Police and army bomb squads need a tracked robot that goes to a suspect object in their place. It looks at the object, lifts or drags it, opens car doors and boots, and reaches into luggage racks. It works outdoors in rain and mud, indoors through ordinary doorways, and by radio or tether. If power is cut with a load in the air, the load must stay where it is.

Squads order one or two robots at a time, each with its own accessories, so panels and fittings must take changes without new tools. Their disruptors, cutters and hooks screw on with an M10 thread. Three must ride on board and be picked up by remote control. Charging is from the van's 24 V supply.

The maker is a sheet metal and machining shop. Its longest milling travel is 1,100 mm, and two fitters do all assembly. Tooling money is there only for pieces needed by the thousand.

| Target | Value |
|---|---|
| Volume | 40 a year |
| Parts and labour | at most €60,000 a robot |
| Width, for an 800 mm doorway | under 800 mm |
| Length, arm folded | at most 1,450 mm |
| Mass, for the van's ramp | at most 420 kg |
| Speed on the level | at least 2.5 km/h |
| Pull | at least 2,500 N |
| Load carried on the deck | 350 kg |
| Lift, 400 mm ahead of the tracks | 100 kg |
| Lift at full reach | 20 kg |
| Reach ahead of the tracks | at least 1,650 mm |
| Reach above the floor | at least 2,500 mm |
| Gripper opening and force | at least 250 mm and 500 N |
| Supply and working time | 24 V, 3 hours |

## Design

**Long reach from a short vehicle**

Two loads size the arm: 20 kg at full stretch, and 100 kg close in. The folded length decides its layout. I put the shoulder 200 mm ahead of the slewing axis and 685 mm up, with an upper arm of 781 mm that folds back over the hull. A rigid forearm long enough for the reach would measure 885 mm to the wrist. Folded, its gripper would either stand far out in front, with the robot about 1,610 mm long, or hang down before the driving camera. So the forearm telescopes: 495 mm to the wrist, plus 390 mm of stroke. The tracks then set the length, at about 1,270 mm.

From shoulder to jaw tips the arm stretches 781 + 495 + 390 + 485 = 2,151 mm. That is about 1,880 mm ahead of the tracks, and 2,840 mm above the floor.

The forearm hangs on the left of the upper arm so that the two can fold past each other. The wrist housing returns to the right, which brings the gripper back to the middle. A 100 kg load then hangs only 45 mm beside the elbow bearing's middle: 44 N m of tilt on a bearing rated for 2,400 N m.

**Keeping weight off the arm**

I estimate 19 kg for the upper arm, 23 kg for the forearm and 13 kg for wrist and gripper; these are still to be weighed. Stretched out level, they put 54 kg m on the shoulder and the load adds 20 × 2.12 = 42 kg m, so 950 N m in all. The elbow's drive stands in the turret and holds the forearm from there, so the two drives share this moment. With 100 kg and the upper arm level, everything beyond the elbow therefore pulls on the shoulder drive at 781 mm: (100 + 23 + 13) × 0.781 + 19 × 0.39 = 114 kg m, or 1,115 N m. The shoulder drive is rated at 1,200 N m: a worm gear motor of 11 N m, a 62:50 spur stage and a 120:1 planetary reducer.

The elbow needs about 570 N m with 100 kg on a level forearm, drawn in. A drive in the elbow would add nearly 16 kg at 781 mm and save about 30 N m of chain and sprocket, which leaves 90 N m more for the shoulder. I keep it in the turret, opposite the shoulder drive, and send its 730 N m up the arm by a duplex 12B chain. The pull is 730 / 0.0549 = 13.3 kN against a breaking load of 57.8 kN. The chain runs 41 mm beside the elbow bearing's middle and tilts it with 545 N m, far more than the load does. A turnbuckle tensions the chain behind a cover that carries no bearing.

The upper arm is a 12 mm aluminium wall with 8 mm rims. Bending at 1,115 N m gives about 10 MPa, and the chain's pull, which runs beside the section's centre, adds up to 16; seats, screws and stiffness set the thickness. At 937 mm long, it has both end seats milled in one set-up within the shop's travel.

The telescope is a 60 × 80 × 4 box tube in acetal guides. Fully out, its guides are still 155 mm apart. The moment at the mouth is about 290 N m, so the tube sees 12 MPa and the guides a couple of 1.9 kN. Lifting 100 kg straight up takes about 1,200 N, plus some 200 N of guide friction because the load hangs beside the tube; the lead screw gives 1,500 N.

Wrist pitch needs 115 N m with 20 kg held level. Its strain wave gear is rated at 250 N m in this drive. The roll motor gives 24 × 54/24 = 54 N m; 20 kg held 150 mm off centre needs 29 N m. Roll is endless, through a ten-way slip ring.

One screw pulls a crosshead that works both fingers. At its rated 5,600 N, each finger gets 2,800 N on a 33 mm tail and grips 140 mm out. The least force is 616 N before friction, with the jaws shut. The parallel jaws open to 302 mm.

Shoulder, elbow, pitch, roll and turret motors have brakes; the telescope and jaw screws lock themselves. Slip clutches guard the arm and turret axes, and each absolute encoder sits on the joint's side of its clutch, so a slip doesn't lose the angle.

The turret turns on a 295 mm crossed roller bearing. On a 15° side slope the stretched arm needs about 285 N m to slew, and the drive is rated at 400 N m. Travel is ±205°, so the cables simply twist on the axis and no slip ring has to carry 45 A.

**Tracks that a sheet metal shop can pay for**

A moulded rubber track would need a large mould for 80 bands a year. I use a duplex roller chain with standard attachments, and screw 71 steel shoes to each. That makes 5,680 shoes and 11,360 guide horns a year, enough to justify a progressive die and cold heading. Rubber cleats are vulcanised onto the shoes, and a damaged shoe comes off singly.

Skid steering with 350 kg aboard is the hard case: 7,110 N × 0.7 × 0.615 / 4 = 765 N m, or 1,410 N a track over a 544 mm gauge. Each 210 N m drive gives 210 / 0.1335 = 1,570 N. At 57 rpm the tracks run at 2.9 km/h.

Four road wheels a side carry about 890 N each when loaded. The middle pairs hang on coil springs and the end ones on rubber, which limits how far the hull nods when the arm swings. Die springs push each idler with 2,808 N and put about 1,640 N into the track.

**Weight low and at the back**

Lithium cells would save mass, but they cost more, and the arm needs a counterweight. Two 12 V lead-gel blocks of 30 kg lie low in the hull, and the track drives sit at the stern. Both batteries come out through one hatch, with the turret turned astern.

The hull is laser-cut 5052 plate, folded and welded, because it welds well and a customer's extra hole is only a change to the cutting file. Machined blocks and housings are 6061, links and jaws 7075, and gears and highly loaded shafts 42CrMo4. The wrist covers swell round the reducer, which folding can't make, so at 40 a year I print them in ASA.

The wrist has no yaw. Each of the three tools therefore lies in a plane through the turret's axis, and the jaws take it by two pegs.

Foam gaskets seal hatch and hood, and an O-ring seals the wrist. The arm's cables run over the turret in a conduit, along the upper arm and through the hollow elbow shaft. A 150 A fuse guards the main supply, and the stop button opens the contactor for all drives but the overview camera's.

**Building and servicing it**

The hull is welded and coated, then gets its running gear, batteries and deck. The turret is built on the bench with its drives, upper arm and slewing ring, where the gear mesh can be felt, and is lowered on in one piece, by hoist, as only two fitters do the assembly. Its shells and front panel come next, then forearm, telescope, wrist and gripper, and last the other covers and the hood. The cheeks and the turret base are reamed as a set, as are the elbow shaft and the forearm wall. That saves tight tolerances, but none of them can be replaced alone.

**Check against the brief**

- Width: met, 686 of 800 mm, over the sprocket covers' screws. Length: met, about 1,270 of 1,450 mm. Mass: met, 375 of 420 kg.
- Speed: met, 2.9 km/h against 2.5. Pull: the drives give 3,150 N, but 2,500 N needs a grip coefficient of 0.68; to be tested on wet ground.
- 350 kg on the deck: missed. The drives and wheels are sized for it, but turret and hood leave little open deck, so a bulky load needs a frame, which the model doesn't have. The robot must come with that frame: its room beside turret and arm has to be worked out and tested, and its weight, together with that of the three tools, must stay within the 45 kg still free. With all of that used, a skid turn takes 7,550 × 0.7 × 0.615 / (4 × 0.544) = 1,490 N a track of the drives' 1,570 N, so turning fully loaded is to be tested.
- 100 kg: within the arm's drives by estimate, with about 1,115 of 1,200 N m at the shoulder, the gripper hanging and the load in a sling on a lifting hook. Another 11 kg beyond the elbow would use up the rest, so forearm, wrist and gripper must be weighed before release. The jaws' own notch is only 4 mm deep in each jaw, too little to trust with 100 kg, so the hook screws into one of the three tool carriers, whose pegs reach 14 mm into each jaw. It is milled from 42CrMo4, sees about 110 MPa and takes 8 mm rope. At 23 mm wide it follows its carrier through the rack's 28.4 mm sockets. It hangs about 265 mm lower than the notch; with the forearm level and the load 400 mm ahead of the tracks it still rises to about 670 mm. Whether a slack sling stays in its open mouth is to be tested. Load and arm tip the robot forward with about 95 kg m against an estimated 145 from the vehicle. Friction alone won't hold it, and the wrist can't hold it out level.
- 20 kg at full reach: the torque is met. Over the side, load and arm tip with about 87 kg m against at most 104 kg m from the vehicle. That is thin, and to be tested; on slopes the arm should work fore and aft. So the controller keeps the telescope in over the side, which leaves 87 − (20 + 13) × 0.39 = 74 kg m, and stops any move that would take more than 80% of the vehicle's moment: 74 / 104 is 71%, where 87 / 104 would be 84%. Ahead, full reach takes at most 54 + 42 = 96 of 145 kg m, or 66%, and stays free. The controller reads the slope from a tilt sensor soldered to the control board, which lies flat on the deck, and judges the load from the arm motors' current as they raise it; how closely it can is to be tested.
- Reach: met, 1,880 mm ahead against 1,650, and 2,840 mm up against 2,500. Gripper opening: met, 302 mm against 250. Its force is 616 N before friction, which may take no more than 116 N; that has to be worked out and measured.
- Holding without power: by brakes and self-locking screws. The clutches slip only at 1,560 N m at the shoulder and 950 N m at the elbow, against loads of 1,115 and 570 N m. The motors' brake torque isn't specified yet; it must be, and a power cut tried with 100 kg in the air.
- 24 V: met; a socket at the stern takes 8 A from a charger in the van. Three hours: 2 × 12 × 85 = 2,040 Wh allows 680 W on average, less at this discharge rate; to be tested.
- Rain and mud: to be tested.
- Radio or tether: the model has a radio and a socket for the tether; the range of both is to be tested.
- Car doors, boots and luggage racks: to be tried on real ones.
- Three M10 tools on board: met for tools up to 28 mm thick, missed for thicker ones, since each must follow its carrier up through two closed sockets of 28.4 mm. Sockets that open to one side, and still hold the tool on a slope, have to be worked out; the model doesn't have them. Picking the tools up by remote control is to be tested.
- Cost at 40 a year: not costed; parts and labour must be priced against the €60,000 before release. Lead-gel batteries, the chain track, cut and folded sheet and printed covers serve it.

design.py (build123d, millimetres) builds the pieces and their assembly, and ends with product, the parts list, where each made piece names the folder of its shop programs. Its other words: bodies: what moves as one, the first standing still; joins: how the copies of a body hold; joints: a tree, each at 0 in the pose drawn; stops: copies that meet at the end of a range; loops: pins that close a linkage; couples: gears, screws, belts and cables; springs: their two ends; order: each copy with the way it comes from, and how far; show: about six seconds of the product at work; carries: the load of its use; yearly: how many are made in a year; spec: the ratings, loads, sizes and flows of such a product; drives: what moves each axis; tools: tool points with their payload; harnesses: wires and cables with their ends, holds and runs, cut to length; tolerances: datums, sizes and fits that matter, by piece. Part 1 of 6:

FILE: design.py
"""Tracked bomb disposal robot with a six-axis telescopic arm. The nose points to -y, +x is the robot's left.

Plates and housings are drawn about the axis of the link that they belong to; round and repeated pieces about their own.
"""
import math
from collections import namedtuple

from build123d import *


X, Y, Z = Vector(1, 0, 0), Vector(0, 1, 0), Vector(0, 0, 1)
SIDES = {"left": 1, "right": -1}

# Hull
HULL_X, HULL_WALL, BELLY_T = 180, 10, 6
FLOOR_Z, HULL_TOP, DECK_Z, STERN_Y, NOSE_Y = 100, 380, 386, 720, -385
NOSE = [(-297, HULL_TOP), (-360, 312), (NOSE_Y, 268), (NOSE_Y, 170), (-330, FLOOR_Z), (-250, FLOOR_Z)]
BELLY = [NOSE[-1], (680, FLOOR_Z), (STERN_Y, 140), (STERN_Y, HULL_TOP)]
RAIL, RAIL_Y = 35, (-170, 685)
DECK_X, DECK_FRONT = HULL_X + RAIL, -300
HATCH_X, HATCH_Y, HATCH_T, HATCH_LAND = 182, (154, 334), 6, 4
GASKET_T, GASKET_GAP, HOOD_GASKET, HOOD_GAP = 3, 2, 5, 3.4  # foam under hatch and hood, free and squeezed
LUG_Z, LUG_T, LUG_EYE, BUMPER_Z = 245, 15, 22, (232, 264)
PLAQUE = (140, 46, 3)
SEAT_X, SEAT_Y, SEAT_Z, SEAT_TOP = 208, (-225, 152), 396, 398  # the slewing ring lies in a recess
BATTERY, BATTERY_Y, TRAY_T, BATTERY_PLAY, CLAMP_T = (306, 168, 208), (232, 414), 10, 2, 30
HOOD_X, HOOD_T = 190, 3
HOOD = [(675, DECK_Z + HOOD_GAP), (675, 555), (470, 615), (398, 592), (338, 515), (338, DECK_Z + HOOD_GAP)]
RACK_X, RACK_Y, RACK_Z, RACK_KNOB = (190, 272), (520, 745), 540, (545, 640)
TOOL_X, TOOL_TIP, TOOL_LEAN, TOOL_RISE = (212, 288, -212), (550, 826), 45, 30
CLIP_Y, SOCKET_Y, TOOL_PEGS, PEG_D = (135, 245), (-16, 10), (20, 40), 12  # down from the tool's top
SOCKET_BORE, SOCKET_FUNNEL = 28.4, 10

# Running gear: steel shoes with rubber cleats, screwed to the K1 attachments of a duplex chain, ISO 606 12B-2
PITCH, ROLLER_D, LINK_HALF, ROW = 19.05, 12.07, 8.1, 9.73
CHAIN_PLATES = [(-19.5, -15.6), (-3.9, 3.9), (15.6, 19.5)]
PLATFORM, TAB_L, TAB_T, TAB_X, HORN_X = 13.5, 18, 1.8, 36, 28.8  # the attachments: height over the pins, length, thickness, reach and holes
TRACK_X, TRACK_W, SHOES, SHOE_L, SHOE_T, COLLAR_H, PILOT_D, CLEAT_H = 272, 110, 71, 36, 3, 1.5, 5, 14
HORN_D, HORN_H, HORN_STUD, HORN_PLAY = 11, 22, 6, 0.6
WHEEL_R, WHEEL_W, WHEEL_Z, WHEEL_Y, CAP_D = 85, 104, 102, (-235, -35, 180, 380), 80
IDLER, SPROCKET, SPROCKET_TEETH = (-372, 237), (630, 175), 44
RETURN_Y, RETURN_R, RETURN_W = 228, 47, 96
SLEEVE_D, TOOTH_RELIEF = 56, 4
ARM_X, ARM_T, ARM_HUB_X, ARM_HUB_L, ARM_HUB_D, PIVOT_D = 182, 15, 184.5, 25, 44, 30
ARM_REACH, CRANK_TOP, SPRING_ANCHOR = (81, -40), (54, 96), (186, 36)  # from the arm's pivot
ARM_R, BUFFER_D, BUFFER_AT, BUMP = 22, 32, 58, 10
SPRING_D, SPRING_WIRE, HOOK_REACH = 22, 4, 6
TENSION_X, TENSION_Z, TENSION_TRAVEL, TAKE_UP, SLIDE_HALF = 201, 40, 5, 25, 27
GUIDE_Y, GUIDE_T, HEAD_Y, DIE_SPRING = (30, 230), 22, (-57, -45), 42  # from the idler; the springs, 51 long and 156 N/mm, put 1640 N into the track

# Turret
RING_D, RING_BORE, RING_H, RING_OUTER_PCD, RING_INNER_PCD = 295, 160, 35, 270, 184
SLEW_MODULE, SLEW_TEETH, SLEW_PINION = 2.5, 90, 20
SLEW_Y, SHELF_Z, SHELF_X, SHELF_Y = -SLEW_MODULE * (SLEW_TEETH + SLEW_PINION) / 2, 328, (41, 63), (-188, -124, -94)
TURRET_X, TURRET_Y, TURRET_Z, BASE_TOP = 192, (-127, 178), 440, 455
SHOULDER, DRUM_R, ROOF_FALL = (-200, 685), 78, 3
CHEEK_X, CHEEK_FEET, SKIN, PANEL = (42, 62), [(-54, 40), (98, TURRET_Y[1])], 2, 3
RECESS_X, RECESS_Y, RECESS_Z = 100, -60, (482, 586)
LIFT_MODULE, LIFT_TEETH, LIFT_PINION = 2, 62, 50
LIFT_MOTOR = (SHOULDER[0] + LIFT_MODULE * (LIFT_TEETH + LIFT_PINION) / 2, SHOULDER[1])
REDUCER_D, REDUCER_L, REDUCER_PILOT, OUTPUT_D, ENCODER_D = 150, 88, 110, 100, 48
POSTS = [(-116, 606), (-20, 743), (108, 735), (168, 636)]
PACK_X, PACK_Y, PACK_Z = 168, 274, 588
RADIO_X, RADIO_Y, RADIO_Z = (-252, -155), -187, (520, 604, 645)
WHIP, ROOF_AERIAL, STUB_AERIAL, LOOP_FOOT = (-225, -158), (-170, -95), (142, 228), (84, 40)

# Arm
UPPER_ARM, ELBOW_TEETH, DRIVE_HEX = 41 * PITCH, 18, 41
LIMB_R, LIMB_X, RIM_T = 78, (-37, -32, 26, 38), 8
COVER_SEAMS, TURNBUCKLE_Z, CHAIN_X = (85, 705), 340, 3.9
ELBOW_BEARING, ELBOW_BEARING_X = (56, 108, 150), (37, 53)  # bore, race and outside
DUCT_Z, BAND_T, ENTRY_Z = (128, 750), 6, 95
WALL_SEAMS, SEAM_DEPTH = (330, 470), 0.6
FORE_X, FORE_T, MOUTH_Y, FORE_HALF, FORE_TOP = (54, 64, 140, 144), 8, -435, 60, 178
FORE_ROOF = [(257.5, 130), (245, FORE_TOP), (-95, FORE_TOP), (-150, FORE_HALF), (MOUTH_Y, FORE_HALF)]
FORE_KEEL = [(MOUTH_Y, -FORE_HALF), (195, -FORE_HALF), (270, 82), FORE_ROOF[0]]
TUBE, TUBE_X, TUBE_Y, STROKE = (60, 80, 4), 102, (-447, 115), 390
LEAD_X, LEAD, BELT_SPAN, PULLEY_D, BRACKET_Y = 93, 4, 90, 37, (150, 170)
WAY_PLAY, PAD_Y = 0.5, -385  # a side, in the welded channel, which is masked from paint; the top pad takes it up
FEED, PIPE_END, WIRE_SHELF = (119, -25), -240, (-60, 66)  # cable way along the inner tube
WRIST, HEAD_R, HEAD_X, WORM_RISE = (-495, -32), 48, (72, 129), 40
PITCH_CASE, PITCH_CASE_X, HUMP_R = (112, 88, 76), 20, 60.5  # strain wave size 32: flange, neck and output; the covers swell round it
SLIP_HUB = (-12, 11)  # its ends, from the worm wheel's middle
PAN, TILT_Z, TILT_LAMPS = (164, 180), 400, [(-20, 56), (20, 56)]
MOUNT_Y, MOUNT_X, KNOB_STEM = (-320, -200), 166, 24

# Wrist and gripper
HAND_X, HAND_Z, HAND_Y, HAND_WALL, MICROPHONE = (-90, 52), 54, (-140, -106, 135), 3, (-45, 112)
WRIST_PLATE_X, BULKHEAD_Y, NECK_Y, NECK_D, GEAR_PLATE_Y, LAP = (36, 48), (-104, -89), -150, 94, (-57, -51), 6
SEAL_Z, ROLL_KEY, ROTOR_PIN_Z = 136.5, (68, 88), 61  # along the roll axis
ROLL_MODULE, ROLL_TEETH, ROLL_PINION, ROLL_MOTOR_ANGLE = 1.5, 54, 24, 205
PALM_Y, PALM_Z, PALM_T = (-283.5, -267.5, -188, -160), 24, 8
NEEDLE_BEARING = (12.1, 26, 4)  # bore, outside and height of AXK 1226 with its two washers AS 1226
JAW_COLLAR = (4, 0.3)  # thickness and chamfer
GRIP_WIRES = (-172, 18)  # place and size of the way that the gripper's plug passes
INNER_PIVOT, OUTER_STEP, FINGER, TAIL, KNUCKLE = (53, -229), (34, 28), 140, 33, 18
FINGER_SHUT, FINGER_OPEN, TAIL_SQUARE = -16.3, 53, 10  # the tail stands square to the screw near shut, where the grip is least
FINGER_HALF, JAW_HALF, JAW_L = 14, 22, 116
PAD_X, PAD_END, PAD_PEGS, PRISM_Y, SLING_Y = (-13.5, -4.5), -42, (-91, -71), -53, -109
PRISM_DEPTH, SLING_DEPTH, TOOTH_PITCH, TOOTH_DEPTH = 5, 4, 3, 1
PIN_SEAT = 7.98  # press fit for ISO 2338 pins 8 m6
PIN_SLIP, PIN_DEPTH, PIN_FLOAT = 8.02, 13, 1  # slip fit for their free ends, its depth, and their room each way along a slot
EDGE_BREAK = 0.3  # on the bare edges of the large plates; it is cut, but not drawn

LEAN_BACK, WRIST_DOWN, FINGER_ANGLE, CAMERA_DOWN = 68, 20, -5, 90
ELBOW_SWING = 220

# ISO metric threads: pitch, clearance hole, hexagon key, cap head, button head, across flats, height of bolt head and of nut
Thread = namedtuple("Thread", "pitch clear key cap button flats head nut")
M = {3: Thread(0.5, 3.4, 2.5, 5.5, 5.7, 5.5, 2, 2.4), 4: Thread(0.7, 4.5, 3, 7, 7.6, 7, 2.8, 3.2), 5: Thread(0.8, 5.5, 4, 8.5, 9.5, 8, 3.5, 4.7),
     6: Thread(1, 6.6, 5, 10, 10.5, 10, 4, 5.2), 8: Thread(1.25, 9, 6, 13, 14, 13, 5.3, 6.8), 10: Thread(1.5, 11, 8, 16, 17.5, 16, 6.4, 8.4),
     12: Thread(1.75, 13.5, 10, 18, 21, 18, 7.5, 6), 16: Thread(2, 17.5, 14, 24, 28, 24, 10, 14.8)}
CAP, BUTTON, SUNK, HEX, GRUB = "ISO4762", "ISO7380", "ISO10642", "ISO4017", "ISO4026"
SCREW_NAMES = {CAP: "Cap screw", BUTTON: "Button screw", SUNK: "Countersunk screw", HEX: "Hex bolt", GRUB: "Set screw"}
BOARDS = {"Control board": (110, 80), "Turret board": (150, 72), "Arm board": (190, 48), "Wrist board": (76, 60)}
POWER_HEADERS = {"Control board": (34, 27, 8), "Turret board": (2, 24, 10.9)}  # place and peg spacing
TRUNK_DATA = "AUX CANH VIDEOP - CANL VIDEON"  # the plugs' pins, row after row; the two wires of a pair stand one over the other
ARM_BUS = "DRIVE DRIVE AUX CANH VIDEOP SOUNDP GND GND - CANL VIDEON SOUNDN"
WRIST_BUS = "DRIVE AUX CANH VIDEOP SOUNDP GND - CANL VIDEON SOUNDN"
GRIPPER_BUS = "JAWS GRIP GRIP CANH CAMERAP GND GND SWITCHED CANL CAMERAN"
AMPS = {"track": 43, "slew": 7, "shoulder": 12.5, "elbow": 9.5, "telescope": 9, "pitch": 6, "roll": 3.3, "jaws": 2.5, "outlet": 2,
        "lamp": 0.21, "camera": 0.07, "pan-tilt": 1.25, "transmitter": 0.5, "radio": 0.21, "coil": 0.17, "small": 0.04, "charger": 8}  # at 24 V and the rated loads
BOARD_T, BOARD_INSET, STANDOFF = 1.6, 4.5, 6
BOARD_FEET = [(-42, 7), (12, 4), (50, -11)]  # bear the long arm board where plugs and fuses are pushed in
BATTERY_POLES, FUSE_STUD, GLAND_GRIP, TIE_MOUNT = [(-40, 62), (40, 62)], (0, 32, 18), (9.4, 6, 14), (20, 12, 5)
SWITCHGEAR_SIZES = {"Contactor": (56, 45, [(0, -18), (0, 18)]), "Fuse box": (60, 45, [(18, -18), (-18, -26), (-18, 0), (-18, 26), (18, 18)]),
                    "Aux fuse": (22, 18, [(0, -24), (0, 24)]), "Minus bar": (24, 18, [(0, -28), (0, -9), (0, 10), (0, 29)])}  # width, height, studs


# ---------------------------------------------------------------- sketches and features
AXES = {"x": X, "y": Y, "z": Z}
UP = (Align.CENTER, Align.CENTER, Align.MIN)


def point(axis, a, uv):
    """The point at a along the axis; uv are its other two coordinates, in the order x, y, z."""
    return Vector(*{"x": (a, uv[0], uv[1]), "y": (uv[0], a, uv[1]), "z": (uv[0], uv[1], a)}[axis])


def polar(r, angle, centre=(0, 0)):
    return centre[0] + r * math.cos(math.radians(angle)), centre[1] + r * math.sin(math.radians(angle))


def plus(a, b):
    return a[0] + b[0], a[1] + b[1]


def bolt_circle(pcd, count, start=0, centre=(0, 0)):
    return [polar(pcd / 2, start + 360 * k / count, centre) for k in range(count)]


def grid(us, vs):
    return [(u, v) for u in us for v in vs]


def along(way, origin, x_dir=None):
    """The place of a round piece whose own z points that way."""
    way = Vector(way).normalized()
    return Plane(Vector(origin), x_dir=x_dir or (Y if abs(way.X) > 0.9 else X), z_dir=way).location


def rounded(corners, closed=True):
    """Edges through corners (u, v) or (u, v, radius)."""
    spots, edges, stops = [Vector(*c[:2]) for c in corners], [], []
    for k, corner in enumerate(corners):
        here = spots[k]
        if len(corner) < 3 or not corner[2]:
            stops.append((here, None, here))
            continue
        back, on = (spots[k - 1] - here).normalized(), (spots[(k + 1) % len(spots)] - here).normalized()
        half = math.acos(back.dot(on)) / 2
        run = corner[2] / math.tan(half)
        stops.append((here + back * run, here + (back + on).normalized() * corner[2] * (1 / math.sin(half) - 1), here + on * run))
    for k, (start, crown, end) in enumerate(stops):
        if crown is not None:
            edges.append(Edge.make_three_point_arc(start, crown, end))
        following = stops[(k + 1) % len(stops)][0]
        if (closed or k < len(stops) - 1) and (following - end).length > 1e-6:
            edges.append(Edge.make_line(end, following))
    return edges


def outline(*corners):
    return Face(Wire(rounded(corners)))


def rect(u0, u1, v0, v1, r=0):
    return outline((u0, v0, r), (u1, v0, r), (u1, v1, r), (u0, v1, r))


def oblong(a, b, r):
    """A link's outline: two ends of radius r about a and b."""
    a, b = Vector(*a), Vector(*b)
    on = (b - a).normalized() * r
    side = Vector(-on.Y, on.X)
    return outline(*((p.X, p.Y, r) for p in (a - on - side, b + on - side, b + on + side, a - on + side)))


def sheet_sides(path, t, r):
    """Corners of the two faces of a sheet that lies left of the path and is bent to the inside radius r."""
    spots, near, far = [Vector(*c[:2]) for c in path], [], []
    ways = [(b - a).normalized() for a, b in zip(spots, spots[1:])]
    for k, here in enumerate(spots):
        a, b = ways[max(k - 1, 0)], ways[min(k, len(ways) - 1)]
        other = here + Z.cross(a + b) * (t / (1 + a.dot(b)))
        inside = path[k][2] - t if len(path[k]) > 2 else r
        radii = (0, 0) if k in (0, len(ways)) else (inside + t, inside) if a.cross(b).Z > 0 else (inside, inside + t)
        near.append((here.X, here.Y, radii[0]))
        far.append((other.X, other.Y, radii[1]))
    return near, far


def folded(path, t, r):
    near, far = sheet_sides(path, t, r)
    return outline(*near, *far[::-1])


def hexagon(flats):
    return outline(*bolt_circle(flats / math.cos(math.pi / 6), 6))


def gear(module, teeth, backlash=0.15):
    """Involute teeth of 20 degrees, one of them on +x."""
    pitch_r, pressure = module * teeth / 2, math.radians(20)
    base, root, tip = pitch_r * math.cos(pressure), pitch_r - 1.25 * module, pitch_r + module
    low, edges = max(base, root), []

    def flank(r, centre, side):
        roll = math.acos(min(base / r, 1))
        half = (math.pi * module / 2 - backlash) / (2 * pitch_r) + math.tan(pressure) - pressure - math.tan(roll) + roll
        return polar(r, centre + side * math.degrees(half))

    for centre in (360 * k / teeth for k in range(teeth)):
        for side in (-1, 1):
            edges.append(Edge.make_three_point_arc(*(flank(r, centre, side) for r in (low, pitch_r, tip))))
            if low > root:
                edges.append(Edge.make_line(flank(root, centre, side), flank(low, centre, side)))
        edges.append(Edge.make_line(flank(tip, centre, -1), flank(tip, centre, 1)))
        edges.append(Edge.make_line(flank(root, centre, 1), flank(root, centre + 360 / teeth, -1)))
    return Face(Wire.combine(edges)[0])


def pin_radius(teeth):
    return PITCH / 2 / math.sin(math.pi / teeth)


def link_radius(teeth):
    return PITCH / 2 / math.tan(math.pi / teeth)


def chain_teeth(teeth, deeper=0):
    """Sprocket teeth for the 12B chain, one of them on +x."""
    seat, flank, r, corners = ROLLER_D / 2 + 0.2, math.radians(25), pin_radius(teeth) - deeper, []
    apex = seat / math.sin(flank)
    mouth = (apex + 4.5) * math.tan(flank)
    for k in range(teeth):
        for u, v, radius in ((r + 4.5, -mouth, 0), (r - apex, 0, seat), (r + 4.5, mouth, 0)):
            spot = Vector(u, v).rotate(Axis.Z, (k + 0.5) * 360 / teeth)
            corners.append((spot.X, spot.Y, radius))
    return outline(*corners)


def chain_run(wheels, count):
    """Middle and outward angle of each outer link of a chain that runs clockwise round wheels (u, v, radius)."""
    outward, stretches = [], []
    for a, b in zip(wheels, wheels[1:] + wheels[:1]):
        outward.append(math.degrees(math.atan2(b[1] - a[1], b[0] - a[0]) + math.acos((a[2] - b[2]) / math.dist(a[:2], b[:2]))))
    for k, (a, b) in enumerate(zip(wheels, wheels[1:] + wheels[:1])):
        wrap = (outward[k - 1] - outward[k]) % 360
        stretches.append((wrap / math.degrees(2 * math.atan(PITCH / 2 / a[2])), a, a, outward[k - 1], wrap))
        stretches.append((math.dist(polar(a[2], outward[k], a), polar(b[2], outward[k], b)) / PITCH, a, b, outward[k], 0))
    links, total = [], sum(s[0] for s in stretches)
    for k in range(count):
        left = k * total / count
        for pitches, a, b, start, wrap in stretches:
            if left <= pitches:
                u, v, r = (p + (q - p) * left / pitches for p, q in zip(a, b))
                angle = start - wrap * left / pitches
                links.append((polar(r, angle, (u, v)), angle))
                break
            left -= pitches
    return links


def pad(axis, a, b, *sketches, mode=Mode.ADD):
    """Extrudes sketches from a to b along the axis."""
    plane = {"x": Plane.YZ.offset(a), "y": Plane.XZ.offset(-a), "z": Plane.XY.offset(a)}[axis]
    for sketch in sketches:
        extrude(plane * sketch, amount=b - a, dir=AXES[axis], mode=mode)


def pocket(axis, a, b, *sketches):
    pad(axis, a, b, *sketches, mode=Mode.SUBTRACT)


def boss(axis, a, b, d, *centres, mode=Mode.ADD):
    with Locations(*(along(AXES[axis], point(axis, min(a, b), c)) for c in centres or [(0, 0)])):
        Cylinder(d / 2, abs(b - a), align=UP, mode=mode)


def bore(axis, a, b, d, *centres):
    boss(axis, a, b, d, *centres, mode=Mode.SUBTRACT)


def turned(*corners, at=Location(), mode=Mode.ADD):
    """Revolves a section of corners (diameter, z) or (diameter, z, chamfer) about z."""
    spots, section = [Vector(c[0] / 2, c[1]) for c in corners], []
    for k, corner in enumerate(corners):
        neighbours = (spots[k - 1], spots[(k + 1) % len(spots)])
        section += [spots[k] + (n - spots[k]).normalized() * corner[2] for n in neighbours] if len(corner) > 2 else [spots[k]]
    revolve(at * (Plane.XZ * outline(*((p.X, p.Y) for p in section))), Axis.Z.located(at), mode=mode)


class Screws(namedtuple("Screws", "kind d length grip way heads")):
    """A set of like screws: where their heads bear, the way they point, and the thickness that they clamp."""

    def at(self, place):
        turn = Location((0, 0, 0), place.orientation)
        return self._replace(way=(turn * Pos(self.way)).position, heads=[(place * Pos(p)).position for p in self.heads])

    def side(self, s):
        return self._replace(way=Vector(s * self.way.X, self.way.Y, self.way.Z), heads=[Vector(s * p.X, p.Y, p.Z) for p in self.heads])

    def places(self, depth=0):
        return [along(self.way, p + self.way * depth) for p in self.heads]

    def threads(self):
        return [thread(False, self.d, p + self.way * self.grip, p + self.way * (self.length + 1.5 * M[self.d].pitch)) for p in self.heads]


def screws(kind, d, length, grip, way, a, centres):
    """way is "+x", "-z" and so on; the heads bear at a on that axis."""
    return Screws(kind, d, length, grip, AXES[way[1]] * int(way[0] + "1"), [point(way[1], a, c) for c in centres])


def thread(male, d, start, end, pitch=None):
    return {"male": male, "d": d, "pitch": pitch or M[d].pitch, "from": tuple(start), "to": tuple(end)}


def clear(*sets, sunk=0):
    """Clearance holes, with the countersinks or the counterbores of the heads."""
    for s in sets:
        with Locations(*s.places()):
            Cylinder(M[s.d].clear / 2, s.grip, align=UP, mode=Mode.SUBTRACT)
            if s.kind == SUNK:
                Cone(1.12 * s.d + 0.03, s.d / 2, 0.62 * s.d + 0.03, align=UP, mode=Mode.SUBTRACT)
        if sunk:
            with Locations(*s.places(-sunk)):
                Cylinder(M[s.d].cap / 2 + 0.5, sunk, align=UP, mode=Mode.SUBTRACT)


def tap(*sets, through=0):
    """Tapped holes: through that thickness, or blind with the core drill's run-out."""
    for s in sets:
        pitch = M[s.d].pitch
        depth = through or s.length - s.grip + 1.5 * pitch
        with Locations(*s.places(s.grip)):
            Cylinder(s.d / 2, depth, align=UP, mode=Mode.SUBTRACT)
            if not through:
                Cylinder((s.d - pitch) / 2, depth + 2 * pitch, align=UP, mode=Mode.SUBTRACT)


# ---------------------------------------------------------------- places that follow from the sizes
LINE_R, SPROCKET_TIP = WHEEL_R - PLATFORM, pin_radius(SPROCKET_TEETH) + 4.7
TRACK_LINKS = chain_run([(*SPROCKET, link_radius(SPROCKET_TEETH)), (WHEEL_Y[3], WHEEL_Z, LINE_R), (WHEEL_Y[0], WHEEL_Z, LINE_R), (*IDLER, LINE_R)], SHOES)
RETURN_ROLLER = (RETURN_Y, max(z for (y, z), _ in TRACK_LINKS if abs(y - RETURN_Y) <= PITCH) + PLATFORM - RETURN_R)
ELBOW_LINKS = chain_run([(0, 0, link_radius(ELBOW_TEETH)), (0, UPPER_ARM, link_radius(ELBOW_TEETH))], round(UPPER_ARM / PITCH) + ELBOW_TEETH // 2)
PIVOTS = [(y - ARM_REACH[0], WHEEL_Z - ARM_REACH[1]) for y in WHEEL_Y]
CRANKS = (1, 2)  # the middle stations hang on coil springs, the end stations on rubber
ARM_ANGLE = math.degrees(math.atan2(ARM_REACH[1], ARM_REACH[0]))
BUFFERS = [polar(ARM_R + BUFFER_D / 2, ARM_ANGLE + BUMP * (k in CRANKS) + 90, polar(BUFFER_AT, ARM_ANGLE + BUMP * (k in CRANKS), p)) for k, p in enumerate(PIVOTS)]
INNER_X, FLOOR_TOP, ARM_FACE = HULL_X - HULL_WALL, FLOOR_Z + BELLY_T, ARM_X + ARM_T
TRAY_TOP, BATTERY_POST = FLOOR_TOP + TRAY_T, (0, sum(BATTERY_Y) / 2)
BATTERY_TOP, HATCH_SCREW_X = TRAY_TOP + BATTERY[2], HULL_X - HULL_WALL / 2
BATTERY_FUSE = Pos(0, BATTERY_Y[1]) * Pos(*BATTERY_POLES[1], BATTERY_TOP + 5)
ROLL_MOTOR = polar(ROLL_MODULE * (ROLL_TEETH + ROLL_PINION) / 2, ROLL_MOTOR_ANGLE)
OUTER_PIVOT = plus(INNER_PIVOT, OUTER_STEP)
BORE_HALF = FORE_HALF - FORE_T
WORM_AXIS = (TUBE_X, WRIST[1] + WORM_RISE)


def roof_z(y):
    fall = math.radians(ROOF_FALL)
    return SHOULDER[1] + DRUM_R / math.cos(fall) - (y - SHOULDER[0]) * math.tan(fall)


def on_roof(x, y):
    return Pos(x, y, roof_z(y)) * Rot(-ROOF_FALL, 0, 0)


def on_slope(a, b, share, x):
    """A place on the outside of the sheet that runs from a to b, with z outward."""
    return along((0, b[1] - a[1], a[0] - b[0]), (x, a[0] + (b[0] - a[0]) * share, a[1] + (b[1] - a[1]) * share))


def link_place(middle, angle):
    """An outer link of the track chain, with z outward."""
    return Pos(0, *middle) * Rot(angle - 90, 0, 0)


def tool_place(x):
    """A place in the magazine. The wrist has no yaw, so each tool lies in a plane through the turret's axis."""
    middle = sum(CLIP_Y) / 2
    yaw = math.atan(math.cos(math.radians(TOOL_LEAN)) * x / (BED * Pos(x, middle, TOOL_RISE)).position.Y)
    return Pos(x, middle) * Rot(0, 0, -math.degrees(yaw)) * Pos(0, -middle)


def crosshead_y(angle):
    return INNER_PIVOT[1] - TAIL * math.sin(math.radians(angle - TAIL_SQUARE))


DRUM_FRONT, DRUM_UNDER = SHOULDER[0] - DRUM_R, SHOULDER[1] - DRUM_R
TOWER = [(TURRET_Y[1], TURRET_Z), (TURRET_Y[1], 640), (115, roof_z(115)), (DRUM_FRONT, roof_z(DRUM_FRONT), DRUM_R), (DRUM_FRONT, DRUM_UNDER, DRUM_R), (TURRET_Y[0], DRUM_UNDER)]
PACK = [(TURRET_Y[1] + 10, BASE_TOP), (PACK_Y, BASE_TOP), (PACK_Y, PACK_Z), (TURRET_Y[1] + 10, PACK_Z)]
UPPER = Pos(0, *SHOULDER) * Rot(-LEAN_BACK, 0, 0)
FORE = UPPER * Pos(0, 0, UPPER_ARM) * Rot(LEAN_BACK, 0, 0)
HAND = FORE * Pos(0, *WRIST) * Rot(WRIST_DOWN, 0, 0)
BED = Pos(0, *TOOL_TIP) * Rot(-TOOL_LEAN, 0, 0) * Pos(0, 0, -TOOL_RISE)  # y runs down along the tools
TRACK_DRIVE = {s: along(s * X, (s * INNER_X, *SPROCKET), Z.rotate(Axis.X, 15)) for s in (1, -1)}
REDUCER = {s: along(s * X, (s * CHEEK_X[1], *SHOULDER)) for s in (1, -1)}
SLEW_DRIVE, ROLL_DRIVE = Pos(0, SLEW_Y, SHELF_Z), along(-Y, point("y", GEAR_PLATE_Y[1], ROLL_MOTOR))
SLIDE_DRIVE, PITCH_DRIVE = along(Y, (LEAD_X, BRACKET_Y[0], BELT_SPAN)), along(-Y, point("y", TUBE_Y[0], WORM_AXIS))
JAW_DRIVE, ROLL_AXIS, PITCH_AXIS = along(-Y, (0, PALM_Y[2] + 6, 0)), along(-Y, (0, 0, 0)), along(X, (0, 0, 0))
FRONT_CAMERA, REAR_CAMERA = along(-Y, (0, RECESS_Y, 548)), along(Y, (0, STERN_Y, 250))
DRIVE_LAMPS, GRIP_LAMPS, GRIP_CAMERA = (-51, 51), (-39, 39), (-245, -163, 60)
GRIP_TOP, CREASE_X, CREASE_DEPTH = GRIP_CAMERA[2] + 23, (-28, 28), 2
STOP_BUTTON, MAIN_SWITCH, CHARGE_SOCKET = (along(Y, (x, STERN_Y, z)) for x, z in ((28, 340), (-26, 335), (0, 185)))
SLOPE_SOCKETS = [on_slope(*FORE_ROOF[2:4], share, x) for share, x in ((0.42, 86), (0.42, 118), (0.72, 102))]
READY_LAMP, PAN_GLAND = on_slope(*FORE_ROOF[2:4], 0.2, 102), Pos(85, 220, FORE_TOP)
TETHER_SOCKET, TURRET_VENT, FORE_VENT = along(-Y, (142, TURRET_Y[0], 558)), (112, 625), (178, -12)
HOOD_VENTS = [along(Y, (0, HOOD[0][0], z)) for z in (428, 518)]  # 12 cm2 each, low and high, for the batteries' gas as EN 62485 asks
ELBOW_FLANGE = Rot(-LEAN_BACK, 0, 0) * PITCH_AXIS
SWITCHGEAR = {name: Pos(x, 402, DECK_Z) for name, x in (("Contactor", 150), ("Aux fuse", 107), ("Fuse box", 62), ("Minus bar", -35))}
BOARD_PLACES = {"hull": ("Control board", Pos(-118, 405, DECK_Z)), "turret": ("Turret board", Pos(145, 45, BASE_TOP) * Rot(0, 0, 90)),
                "forearm": ("Arm board", along(X, (FORE_X[1], 15, 144))), "wrist": ("Wrist board", along(-X, (WRIST_PLATE_X[0], 92, 0), Z))}


def board_holes(name):
    w, h = (size / 2 - BOARD_INSET for size in BOARDS[name])
    return grid((-w, w), (-h, h))


def board_studs(link):
    name, place = BOARD_PLACES[link]
    return screws(CAP, 3, 5, 0, "-z", 0, board_holes(name)).at(place)


# ---------------------------------------------------------------- screwed joints; those of one side are the left one's
# Threads in metal go in with medium threadlocker, which also seals those that pass through the hull; it is not drawn
DECK_SCREWS = screws(SUNK, 6, 16, 6, "-z", DECK_Z, [(198, y) for y in (205, 290)])
SEAT_SCREWS = screws(BUTTON, 8, 35, 18, "-z", SEAT_TOP, [(199, y) for y in (-140, -50, 45, 135)])
SEAT_FRONT_SCREWS = screws(BUTTON, 6, 20, 12, "-z", SEAT_TOP, [(x, -210) for x in (-110, 0, 110)])
BLOCK_SCREWS = screws(CAP, 6, 25, 16, "-z", 16, [(0, 3), (0, 16)])
SEAT_BLOCKS = [Pos(s * 194, -198, SEAT_TOP) for s in (1, -1)]
HOOD_BLOCK = Pos(202, 365, DECK_Z)
HATCH_SCREWS = screws(SUNK, 4, 20, 14, "-z", DECK_Z + GASKET_GAP + HATCH_T, grid((-HATCH_SCREW_X, HATCH_SCREW_X), range(HATCH_Y[0] + 12, HATCH_Y[1], 52)))
HOOD_SCREWS = screws(BUTTON, 6, 25, 12, "-z", DECK_Z + 6, [(202, y) for y in (420, 500, 580, 660)])
SHELF_SCREWS = screws(CAP, 8, 70, DECK_Z - SHELF_Z, "+z", SHELF_Z, grid((-52, 52), (-177, -153)))
SHELF_DOWELS = grid((-52, 52), (-133,))
GUIDE_SCREWS = screws(CAP, 6, 25, 15, "-x", 15, grid((90, 155, 185, 215), (-42, 42)))
GUIDE_PLACE = Pos(HULL_X, *IDLER)
SLIDE_STOP = screws(CAP, 8, 10, 0, "-x", ARM_T / 2, [(135, 0)])
TENSION_BOLTS = screws(HEX, 10, 140, TAKE_UP, "+y", HEAD_Y[0] - TAKE_UP, [(TENSION_X - ARM_X, z) for z in (-TENSION_Z, TENSION_Z)])
SLEEVE_SCREWS = screws(SUNK, 5, 20, 6, "-z", WHEEL_W / 2 - 8, bolt_circle(67, 3, 30))
TRACK_DRIVE_SCREWS = screws(CAP, 8, 25, HULL_WALL, "-z", HULL_WALL, bolt_circle(116, 6, 30))
RING_SCREWS = screws(CAP, 10, 50, 40, "-z", 35.25, bolt_circle(204, 3, 30))
HUB_SCREWS = screws(BUTTON, 5, 16, 6, "-z", 68, bolt_circle(76, 12))
HUB_BOLT = screws(CAP, 10, 25, 6, "-z", TRACK_X + 22 - INNER_X, [(0, 0)])
SWITCHGEAR_SCREWS = screws(CAP, 4, 10, 4, "-z", 4, [(0, -45), (0, 45)])
TRANSMITTER_SCREWS = screws(CAP, 4, 12, 4, "-y", TURRET_Y[1] + 14, [(120, 506), (136, 506)])
END_SCREW = screws(HEX, 8, 16, 3, "-z", 3, [(0, 0)])
SLEW_MOTOR_SCREWS = screws(CAP, 6, 25, 12, "-z", 12, bolt_circle(65, 4, 45))
OUTER_RING_SCREWS = screws(CAP, 10, 35, 25, "-z", SEAT_Z + 25, bolt_circle(RING_OUTER_PCD, 12, 15))
TURRET_SCREWS = screws(CAP, 10, 100, TURRET_Z - SEAT_Z + 42, "+z", SEAT_Z - 42, bolt_circle(RING_INNER_PCD, 12, 15))
FOOT_SCREWS = screws(SUNK, 10, 35, 15, "+z", TURRET_Z, [(52, y) for y in (-38, 10, 115, 155)])
FOOT_DOWELS = grid((52,), (-14, 135))
REDUCER_SCREWS = screws(BUTTON, 6, 35, 20, "+z", -20, bolt_circle(136, 16, 11.25))
REDUCER_DOWELS, LIMB_DOWELS = bolt_circle(136, 2), bolt_circle(84, 4)
ENCODER_SCREWS = screws(BUTTON, 3, 6, 2.5, "-z", REDUCER_L + 2.5, [(-29, 0), (29, 0)])
DRUM_POSTS = [polar(70, a) for a in (110, 180, 250)]
DRUM_STUDS = screws(CAP, 5, 8, 0, "-z", REDUCER_L, DRUM_POSTS + [(-u, v) for u, v in DRUM_POSTS])
POST_STUDS = screws(CAP, 5, 8, 0, "-x", CHEEK_X[1], POSTS)
LIFT_MOTOR_SCREWS = screws(CAP, 6, 25, 12, "-x", CHEEK_X[1] + 12, [plus(LIFT_MOTOR, p) for p in grid((-8, 25), (-71, 45))])
SIDE_SCREWS = screws(BUTTON, 4, 12, PANEL, "-x", TURRET_X + PANEL, POSTS + [plus(SHOULDER, p) for p in DRUM_POSTS])
SILL_Z = (TURRET_Z + BASE_TOP) / 2
SILL_SCREWS = screws(BUTTON, 4, 12, PANEL, "-x", TURRET_X + PANEL, [(y, SILL_Z) for y in (-105, 25, 155)])
SHELL_SCREWS = screws(BUTTON, 4, 12, SKIN, "-y", TURRET_Y[1], [(x, SILL_Z) for x in (85, 165)])
SLOT_SCREWS = screws(BUTTON, 4, 12, SKIN, "-y", TURRET_Y[1], [(x, SILL_Z) for x in (-25, 25)])
FRONT_SCREWS = screws(BUTTON, 4, 12, PANEL, "+y", TURRET_Y[0], [(-165, SILL_Z), (0, SILL_Z), (165, SILL_Z), (-52, 596), (52, 596)])
CAMERA_SCREWS = screws(CAP, 4, 20, 6, "+z", -6, grid((-82, 82), (-18, 18)))
FRONT_CAMERA_SCREWS = screws(CAP, 4, 12, SKIN, "+z", -SKIN, grid((-82, 82), (-18, 18))).at(FRONT_CAMERA)
BEZEL_SCREWS = screws(BUTTON, 3, 10, 4, "-z", 4, bolt_circle(44, 4, 45))
BEZELS = [Pos(x, 0, 50) for x in DRIVE_LAMPS]
TETHER_SCREWS = screws(BUTTON, 3, 6, 3, "-z", 3, [(0, -25), (0, 25)])
RADIO_BOX_SCREWS = screws(CAP, 4, 12, PANEL, "-y", TURRET_Y[0] + PANEL, [(-178, 540), (-178, 586)])
RADIO_LID_SCREWS = screws(BUTTON, 3, 10, PANEL, "+y", RADIO_Y - PANEL, [(-247, 525), (-160, 525), (-160, 599), (-247, 640)])
PACK_SCREWS = screws(CAP, 5, 10, SKIN, "+y", TURRET_Y[1] - SKIN, grid((150,), (490, 570)))
PACK_COVER_SCREWS = screws(BUTTON, 4, 12, SKIN, "-x", PACK_X, [(TURRET_Y[1] + 5, z) for z in (472, 552)])
RACK_SCREWS = screws(CAP, 6, 10, HOOD_T, "+x", HOOD_X - HOOD_T, [(545, 553), (545, 578), (625, 553)])
CLIP_SCREWS = screws(CAP, 5, 16, 6, "+z", -6, [(-22, 0), (22, 0)])
LIMB_SCREWS = screws(SUNK, 10, 30, 12, "+z", -36, bolt_circle(72, 8, 22.5))
RIM_R = LIMB_R - RIM_T / 2
COVER_SPOTS = grid((-RIM_R, RIM_R), (10, 60, *range(105, 690, 58), 725, 770)) + [polar(RIM_R, a) for a in (210, 270, 330)] + [polar(RIM_R, a, (0, UPPER_ARM)) for a in (30, 70, 110, 150)]
LIMB_COVER_SCREWS = screws(SUNK, 3, 12, 5, "+x", LIMB_X[0], COVER_SPOTS)
WALL_SCREWS = screws(BUTTON, 4, 8, 0, "-x", LIMB_X[3], grid((-58, 0, 58), [z - 6 for z in WALL_SEAMS]))  # for the clips of accessory lines
STUB_SCREWS = screws(SUNK, 5, 12, 5, "+z", -5, bolt_circle(60, 4, 45))
ENTRY_SCREWS = screws(CAP, 4, 25, 19, "+y", -LIMB_R - 19, grid((-26, 20), (ENTRY_Z - 24, ENTRY_Z + 24)))
ELBOW_SPOTS = bolt_circle(84, 12, 90 + LEAN_BACK)  # the first is left free for the wires' slot
ELBOW_DOWELS = ELBOW_SPOTS[3::3]
ELBOW_SCREWS = screws(SUNK, 8, 40, FORE_X[1] - ELBOW_BEARING_X[0], "-z", FORE_X[1], [p for k, p in enumerate(ELBOW_SPOTS) if k % 3])
ELBOW_RING_SCREWS = screws(CAP, 6, 20, 9.5, "-z", ELBOW_BEARING_X[0] + 9.5, bolt_circle(128, 16, 11.25))
FORE_COVER_SCREWS = screws(SUNK, 3, 10, 4, "-x", FORE_X[3], grid(range(-420, 180, 65), (-56,)) + grid((-420, -378, -336, -184), (56,)) + grid(range(-70, 230, 74), (174,)))
BEARER_SCREWS = screws(CAP, 4, 16, FORE_T, "+z", -FORE_HALF, [(TUBE_X + x, MOUTH_Y + 21) for x in (-22, 22)])
PAD_ADJUSTERS = screws(GRUB, 6, 25, 0, "-z", TUBE[1] / 2 + 6.2 + 25, [(TUBE_X + x, PAD_Y) for x in (-24, 24)])
ROOF_PLUGS = screws(GRUB, 8, 8, 0, "-z", FORE_HALF - 2 * WAY_PLAY, [(TUBE_X, y) for y in (MOUTH_Y + 22, MOUTH_Y + 100)])  # one holds the bearer down, one shuts an oil hole
MOUTH_SCREWS = screws(SUNK, 4, 16, 7, "+y", MOUTH_Y - 7, grid((TUBE_X - 32, TUBE_X + 32), (-46, 46)))
STOP_SCREWS = screws(BUTTON, 5, 16, FORE_T, "+z", -FORE_T, [(-14, 0), (14, 0)])
SLIDE_STOPS = [Pos(TUBE_X, y, -BORE_HALF) for y in (TUBE_Y[1] + 27, TUBE_Y[1] - STROKE - 7)]
HEAD_SCREWS = [screws(SUNK, 5, 12, 4, "-z", 40, [(TUBE_X + x, TUBE_Y[0] + 28) for x in (-19.5, 19.5)]), screws(SUNK, 5, 12, 4, "+z", -40, [(TUBE_X + x, TUBE_Y[0] + 28) for x in (-19.5, 2)])]
SLIDER_SCREWS = [screws(SUNK, 5, 16, 4, way, z, [(TUBE_X + x, TUBE_Y[1] - 16) for x in (-18, 4)]) for way, z in (("-z", 40), ("+z", -40))]
PIPE_SCREW = screws(GRUB, 3, 6, 0, "+z", FEED[1] - 11, [(FEED[0], TUBE_Y[1] - 8)])
NUT_SCREWS = screws(CAP, 5, 20, 6, "-y", TUBE_Y[1] + 26, [(LEAD_X, -22), (LEAD_X, 22)])
BRACKET_SCREWS = screws(SUNK, 6, 25, 10, "+x", FORE_X[0], [(sum(BRACKET_Y) / 2, z) for z in (-22, 24, 56)])
SLIDE_MOTOR_SCREWS = screws(CAP, 5, 20, 12, "-z", 12, bolt_circle(40, 4, 45))
PITCH_MOTOR_SCREWS = screws(CAP, 4, 16, 7, "-z", 7, bolt_circle(32, 4, 45))
PITCH_FLANGE_SCREWS = screws(CAP, 6, 20, 10, "-z", HEAD_X[0] + 10, bolt_circle(62, 8, 22.5))
PITCH_CASE_SCREWS = screws(CAP, 5, 16, 6.5, "-z", WRIST_PLATE_X[0] + 6.5, bolt_circle(101, 12, 15))
WORM_CAP_SCREWS = screws(SUNK, 3, 16, 9, "-z", 9, bolt_circle(31, 3, 90))
WORM_CAP = along(-Y, point("y", WRIST[0] - HEAD_R, WORM_AXIS))
HEAD_COVER_SCREWS = screws(BUTTON, 3, 10, 3, "-x", HEAD_X[1] + 3, [(-538, 37), (-452, 37), polar(44.5, 225, WRIST), polar(48.6, 315, WRIST)])
BULKHEAD_SCREWS = screws(SUNK, 6, 25, 12, "-x", WRIST_PLATE_X[1], [(BULKHEAD_Y[0] + 8, z) for z in (-43, -28, 28, 43)])
NECK_SCREWS = screws(CAP, 5, 25, 15, "+z", -BULKHEAD_Y[1], [polar(41.5, a) for a in (80, 130, 180, 222, 280)])
GEAR_PLATE_SCREWS = screws(CAP, 6, 50, 38, "-y", GEAR_PLATE_Y[1], [(-54, 18), (-25, -43), (-25, 43)])
ROLL_MOTOR_SCREWS = screws(SUNK, 4, 12, 6, "-z", 6, bolt_circle(32, 4, 45))
SLIP_RING_SCREWS = screws(CAP, 4, 8, 3, "-y", GEAR_PLATE_Y[1] + 3, [(0, -30), (0, 30)])
PALM_BLOCK_SCREWS = screws(CAP, 6, 35, 28, "-z", -PALM_Y[2], grid((-28, 28), (-16, 16)))
JAW_MOTOR_SCREWS = screws(SUNK, 3, 12, 6, "-z", 6, bolt_circle(25, 4, 45))
PALM_SCREWS = [screws(SUNK, 5, 16, PALM_T, way, s * (PALM_Z + PALM_T), grid((-39, 39), (-181, -167)) + grid((-15, 15), (sum(PALM_Y[:2]) / 2,))) for way, s in (("-z", 1), ("+z", -1))]
GRIP_CAMERA_SCREWS = screws(CAP, 4, 50, 43, "-z", PALM_Z + PALM_T + 43, [(x, -197) for x in (-20, 20)])
PAD_SCREWS = screws(CAP, 4, 10, 3.8, "+x", PAD_X[1] - 3.8, grid((-97, -70), (-15.5, 15.5)))
PAN_BRACKET_SCREWS = screws(CAP, 6, 20, 12, "-z", FORE_TOP + 12, grid((86, 116), (PAN[1] - 18, PAN[1] + 18)))
MOUNT_SCREWS = screws(SUNK, 5, 35, MOUNT_X - FORE_X[2], "+x", FORE_X[2], grid((MOUNT_Y[0] + 16, MOUNT_Y[1] - 16), (-22, 14)))


# ---------------------------------------------------------------- hull
def make_hull_side():
    with BuildPart() as side:
        pad("x", INNER_X, HULL_X, outline(*sheet_sides(NOSE[:-1] + BELLY[1:], BELLY_T, 9)[0]))
        bore("x", INNER_X, HULL_X, 90.4, SPROCKET)
        bore("x", INNER_X, HULL_X, 16.25, *PIVOTS, RETURN_ROLLER)
        bore("x", INNER_X, HULL_X, 10, *BUFFERS)
        bore("x", INNER_X, HULL_X, 8, *(plus(PIVOTS[k], SPRING_ANCHOR) for k in CRANKS))
        clear(TRACK_DRIVE_SCREWS.at(TRACK_DRIVE[1]))
        tap(GUIDE_SCREWS.at(GUIDE_PLACE), through=HULL_WALL)
        tap(HATCH_SCREWS)
    return side.part


def make_nose():
    with BuildPart() as nose:
        pad("x", -INNER_X, INNER_X, folded(NOSE, BELLY_T, 9))
    return nose.part


def make_belly():
    with BuildPart() as belly:
        pad("x", -INNER_X, INNER_X, folded(BELLY, BELLY_T, 9))
        with Locations(STOP_BUTTON, MAIN_SWITCH):  # IEC 60947-5-1 panel hole
            Hole(11.25, BELLY_T)
        with Locations(CHARGE_SOCKET):
            Hole(8, BELLY_T)
        with Locations(*(REAR_CAMERA * Pos(x, 0) for x in (0, *DRIVE_LAMPS))):
            Hole(9, BELLY_T)
        clear(CAMERA_SCREWS.at(REAR_CAMERA))
    return belly.part


def make_deck_rail(s):
    with BuildPart() as rail:
        pad("y", *RAIL_Y, rect(s * HULL_X, s * DECK_X, HULL_TOP - RAIL, HULL_TOP))
        tap(*(joint.side(s) for joint in (DECK_SCREWS, SEAT_SCREWS, HOOD_SCREWS, BLOCK_SCREWS._replace(length=35, grip=22).at(HOOD_BLOCK))))
    return rail.part


def make_left_rail():
    return make_deck_rail(1)


def make_right_rail():
    return make_deck_rail(-1)


def make_bumper():
    with BuildPart() as bumper:
        pad("y", NOSE_Y - BELLY_T, NOSE_Y, rect(-HULL_X, HULL_X, *BUMPER_Z, 3))
    return bumper.part


def make_towing_lug():
    with BuildPart() as lug:
        pad("z", 0, LUG_T, outline((-62, 0), (-62, -5), (-20, -48, 20), (20, -48, 20), (62, -5), (62, 0)))
        bore("z", 0, LUG_T, LUG_EYE, (0, -23))
    return lug.part


def make_plaque():
    w, h, t = PLAQUE
    with BuildPart() as plaque:
        pad("z", 0, t, rect(-w / 2, w / 2, -h / 2, h / 2, 12))
    return plaque.part


def battery_bay(margin, r):
    w, length = BATTERY[0] / 2 + margin, BATTERY[1] / 2 + margin
    return rect(-w, w, BATTERY_Y[0] - length, BATTERY_Y[1] + length, r)


def make_battery_tray():  # the batteries slide on it, one after the other, under the hatch
    with BuildPart() as tray:
        pad("z", 0, TRAY_T, battery_bay(BATTERY_PLAY + 10, 10))
        pocket("z", 0, TRAY_T, *(rect(s * 15, s * 135, BATTERY_Y[0] - 75, BATTERY_Y[1] + 75, 10) for s in (1, -1)))
        bore("z", 0, TRAY_T, 8, BATTERY_POST)
    return tray.part


def make_battery_fence():
    with BuildPart() as fence:
        pad("z", 0, TRAY_T, battery_bay(BATTERY_PLAY + 8, 10))
        pocket("z", 0, TRAY_T, battery_bay(BATTERY_PLAY, 5))
    return fence.part


def make_post(d, length, stud_d, stud_l, screw_d):
    """A pillar with a stud below, a tapped hole above, and a cross hole for the bar that tightens it."""
    neck, relief = stud_d - 1.5 * M[stud_d].pitch, 2 * M[stud_d].pitch
    with BuildPart() as post:
        turned((0, -stud_l), (stud_d, -stud_l, 0.6), (stud_d, -relief), (neck, -relief), (neck, 0), (d, 0), (d, length), (0, length))
        bore("x", -d, d, 4.2, (0, length - 22))
        tap(screws(CAP, screw_d, 11, 0, "-z", length, [(0, 0)]))
    return post.part


def make_battery_post():  # parts the two batteries and takes the clamp's bolt; its cross hole stands above them
    return make_post(BATTERY_Y[1] - BATTERY_Y[0] - BATTERY[1] - BATTERY_PLAY, BATTERY[2] + CLAMP_T - 1, 8, TRAY_T - 0.5, 8)


def make_battery_clamp():
    with BuildPart() as clamp:
        pad("z", 0, CLAMP_T, rect(-24, 24, -17, 17, 4))
        bore("z", 0, CLAMP_T, 12.5)
    return clamp.part


def make_cable_stand():  # holds the turret's wires on the slewing axis
    with BuildPart() as stand:
        pad("y", 0, 4, outline((-25, 0), (25, 0), (25, 8), (5, 45), (5, 95, 3), (-5, 95, 3), (-5, 45), (-25, 8)))
    return stand.part


def hatchway():
    return rect(-BATTERY[0] / 2 - 3, BATTERY[0] / 2 + 3, HATCH_Y[0] + HATCH_LAND, HATCH_Y[1] - HATCH_LAND, 6)

def make_deck():
    with BuildPart() as deck:
        half = [(HULL_X, NOSE[0][0], 3), (HULL_X, DECK_FRONT - 20, 5), (DECK_X, DECK_FRONT - 20, 14), (DECK_X, RAIL_Y[1]), (HULL_X, STERN_Y)]
        pad("z", HULL_TOP, DECK_Z, outline(*half, *((-c[0], *c[1:]) for c in half[::-1])))
        bore("z", HULL_TOP, DECK_Z, 310, (0, -12))
        pocket("z", HULL_TOP, DECK_Z, hatchway(), rect(-167, 167, 462, 670, 10), rect(-SHELF_X[1] - 4, SHELF_X[1] + 4, SHELF_Y[0] - 4, SHELF_Y[2], 6))
        for s in (1, -1):
            clear(DECK_SCREWS.side(s), SEAT_SCREWS.side(s), HOOD_SCREWS.side(s), BLOCK_SCREWS._replace(grip=22).at(HOOD_BLOCK).side(s))
        clear(HATCH_SCREWS)
        tap(SEAT_FRONT_SCREWS, board_studs("hull"), *(SWITCHGEAR_SCREWS.at(p) for p in SWITCHGEAR.values()), through=6)
    return deck.part


def make_hatch():
    """The batteries come out here, with the turret turned astern."""
    with BuildPart() as hatch:
        pad("z", DECK_Z + GASKET_GAP, DECK_Z + GASKET_GAP + HATCH_T, rect(-HATCH_X, HATCH_X, *HATCH_Y, 8))
        clear(HATCH_SCREWS)
    return hatch.part


def make_hatch_foot():  # the screws clamp through it, and it sets the gasket's squeeze
    with BuildPart() as foot:
        pad("z", DECK_Z, DECK_Z + GASKET_GAP, rect(HATCH_SCREW_X - 6, HATCH_SCREW_X + 6, HATCH_Y[0] + 4, HATCH_Y[1] - 4, 4))
        clear(HATCH_SCREWS)
    return foot.part


def make_hatch_gasket():
    with BuildPart() as gasket:
        pad("z", DECK_Z, DECK_Z + GASKET_T, rect(10 - HATCH_SCREW_X, HATCH_SCREW_X - 10, *HATCH_Y, 8))
        pocket("z", DECK_Z, DECK_Z + GASKET_T, hatchway())
    return gasket.part


def make_hood_gasket():
    front, rear, width = HOOD[-1][0] - 3, HOOD[0][0] + 7, 11.5
    with BuildPart() as gasket:
        pad("z", DECK_Z, DECK_Z + HOOD_GASKET, rect(-HOOD_X, HOOD_X, front, rear, 1.5))
        pocket("z", DECK_Z, DECK_Z + HOOD_GASKET, rect(width - HOOD_X, HOOD_X - width, front + width, rear - width, 2))
    return gasket.part


def make_turret_seat():
    with BuildPart() as seat:
        pad("z", DECK_Z, SEAT_TOP, rect(-SEAT_X, SEAT_X, *SEAT_Y, 5))
        bore("z", DECK_Z, SEAT_TOP, 242)
        bore("z", SEAT_Z, SEAT_TOP, RING_D + 0.06)
        bore("z", DECK_Z, SEAT_Z, PIN_SEAT, *SHELF_DOWELS)
        clear(SEAT_SCREWS, SEAT_SCREWS.side(-1), SEAT_FRONT_SCREWS)
        tap(OUTER_RING_SCREWS, SHELF_SCREWS, *(BLOCK_SCREWS.at(p) for p in SEAT_BLOCKS), through=SEAT_TOP - DECK_Z)
    return seat.part


def make_accessory_block():
    with BuildPart() as block:
        pad("z", 0, 26, rect(-11, 11, -26, 24, 3))
        clear(BLOCK_SCREWS, sunk=10)
        tap(screws(CAP, 8, 16, 0, "+y", -26, [(0, 18)]))
    return block.part


def make_slew_shelf():  # hangs on dowels under the turret seat, so that the pinion is located from the ring's recess
    with BuildPart() as shelf:
        pad("z", SHELF_Z, SHELF_Z + 12, rect(-SHELF_X[1], SHELF_X[1], SHELF_Y[0], SHELF_Y[2], 4))
        pad("z", SHELF_Z, DECK_Z, *(rect(s * SHELF_X[0], s * SHELF_X[1], *SHELF_Y[:2], 4) for s in (1, -1)))
        bore("z", SHELF_Z, SHELF_Z + 12, 40.03, (0, SLEW_Y))
        hole, (x, y) = SHELF_DOWELS
        bore("z", DECK_Z - PIN_DEPTH, DECK_Z, PIN_SLIP, hole)
        pocket("z", DECK_Z - PIN_DEPTH, DECK_Z, oblong((x - PIN_FLOAT, y), (x + PIN_FLOAT, y), PIN_SLIP / 2))  # the second dowel only clocks it
        clear(SLEW_MOTOR_SCREWS.at(SLEW_DRIVE), SHELF_SCREWS)
    return shelf.part


def make_hood():
    with BuildPart() as hood:
        pad("x", HOOD_T - HOOD_X, HOOD_X - HOOD_T, folded(HOOD, HOOD_T, 4))
        with Locations(*HOOD_VENTS):
            Hole(24.25, HOOD_T + 1)
    return hood.part


def make_hood_side():
    with BuildPart() as side:
        pad("x", HOOD_X - HOOD_T, HOOD_X, outline(*sheet_sides(HOOD, HOOD_T, 4)[0]))
        clear(RACK_SCREWS)
    return side.part


def make_hood_foot():
    with BuildPart() as foot:
        pad("z", DECK_Z, DECK_Z + 6, rect(HOOD_X, DECK_X - 1, 405, 675))
        clear(HOOD_SCREWS)
    return foot.part


# ---------------------------------------------------------------- tool magazine
def under_bed(y):
    return tuple((BED * Pos(0, y, -6)).position)[1:]


def make_rack_trestle():
    with BuildPart() as trestle:
        span = RACK_X[0], RACK_X[0] + 6
        pad("x", *span, outline((RACK_Y[0] + 4, RACK_Z), (690, RACK_Z, 10), under_bed(275), under_bed(100), (RACK_Y[0] + 4, 670)))
        pocket("x", *span, outline((560, 595, 8), (690, 595, 8), (590, 700, 8), (560, 672, 8)))
        tap(RACK_SCREWS, through=6)
        bore("x", *span, 8, RACK_KNOB)
    return trestle.part


def make_rack_front():
    half = (RACK_X[1] - RACK_X[0]) / 2
    with BuildPart() as front:
        pad("x", -half, half, folded([(-26, 172), (0, 136), (0, 0)], 4, 5))
        pocket("y", 0, 4, outline((-28, 28, 5), (12, 28, 5), (-14, 112, 5), (-28, 104, 5)))
    return front.part
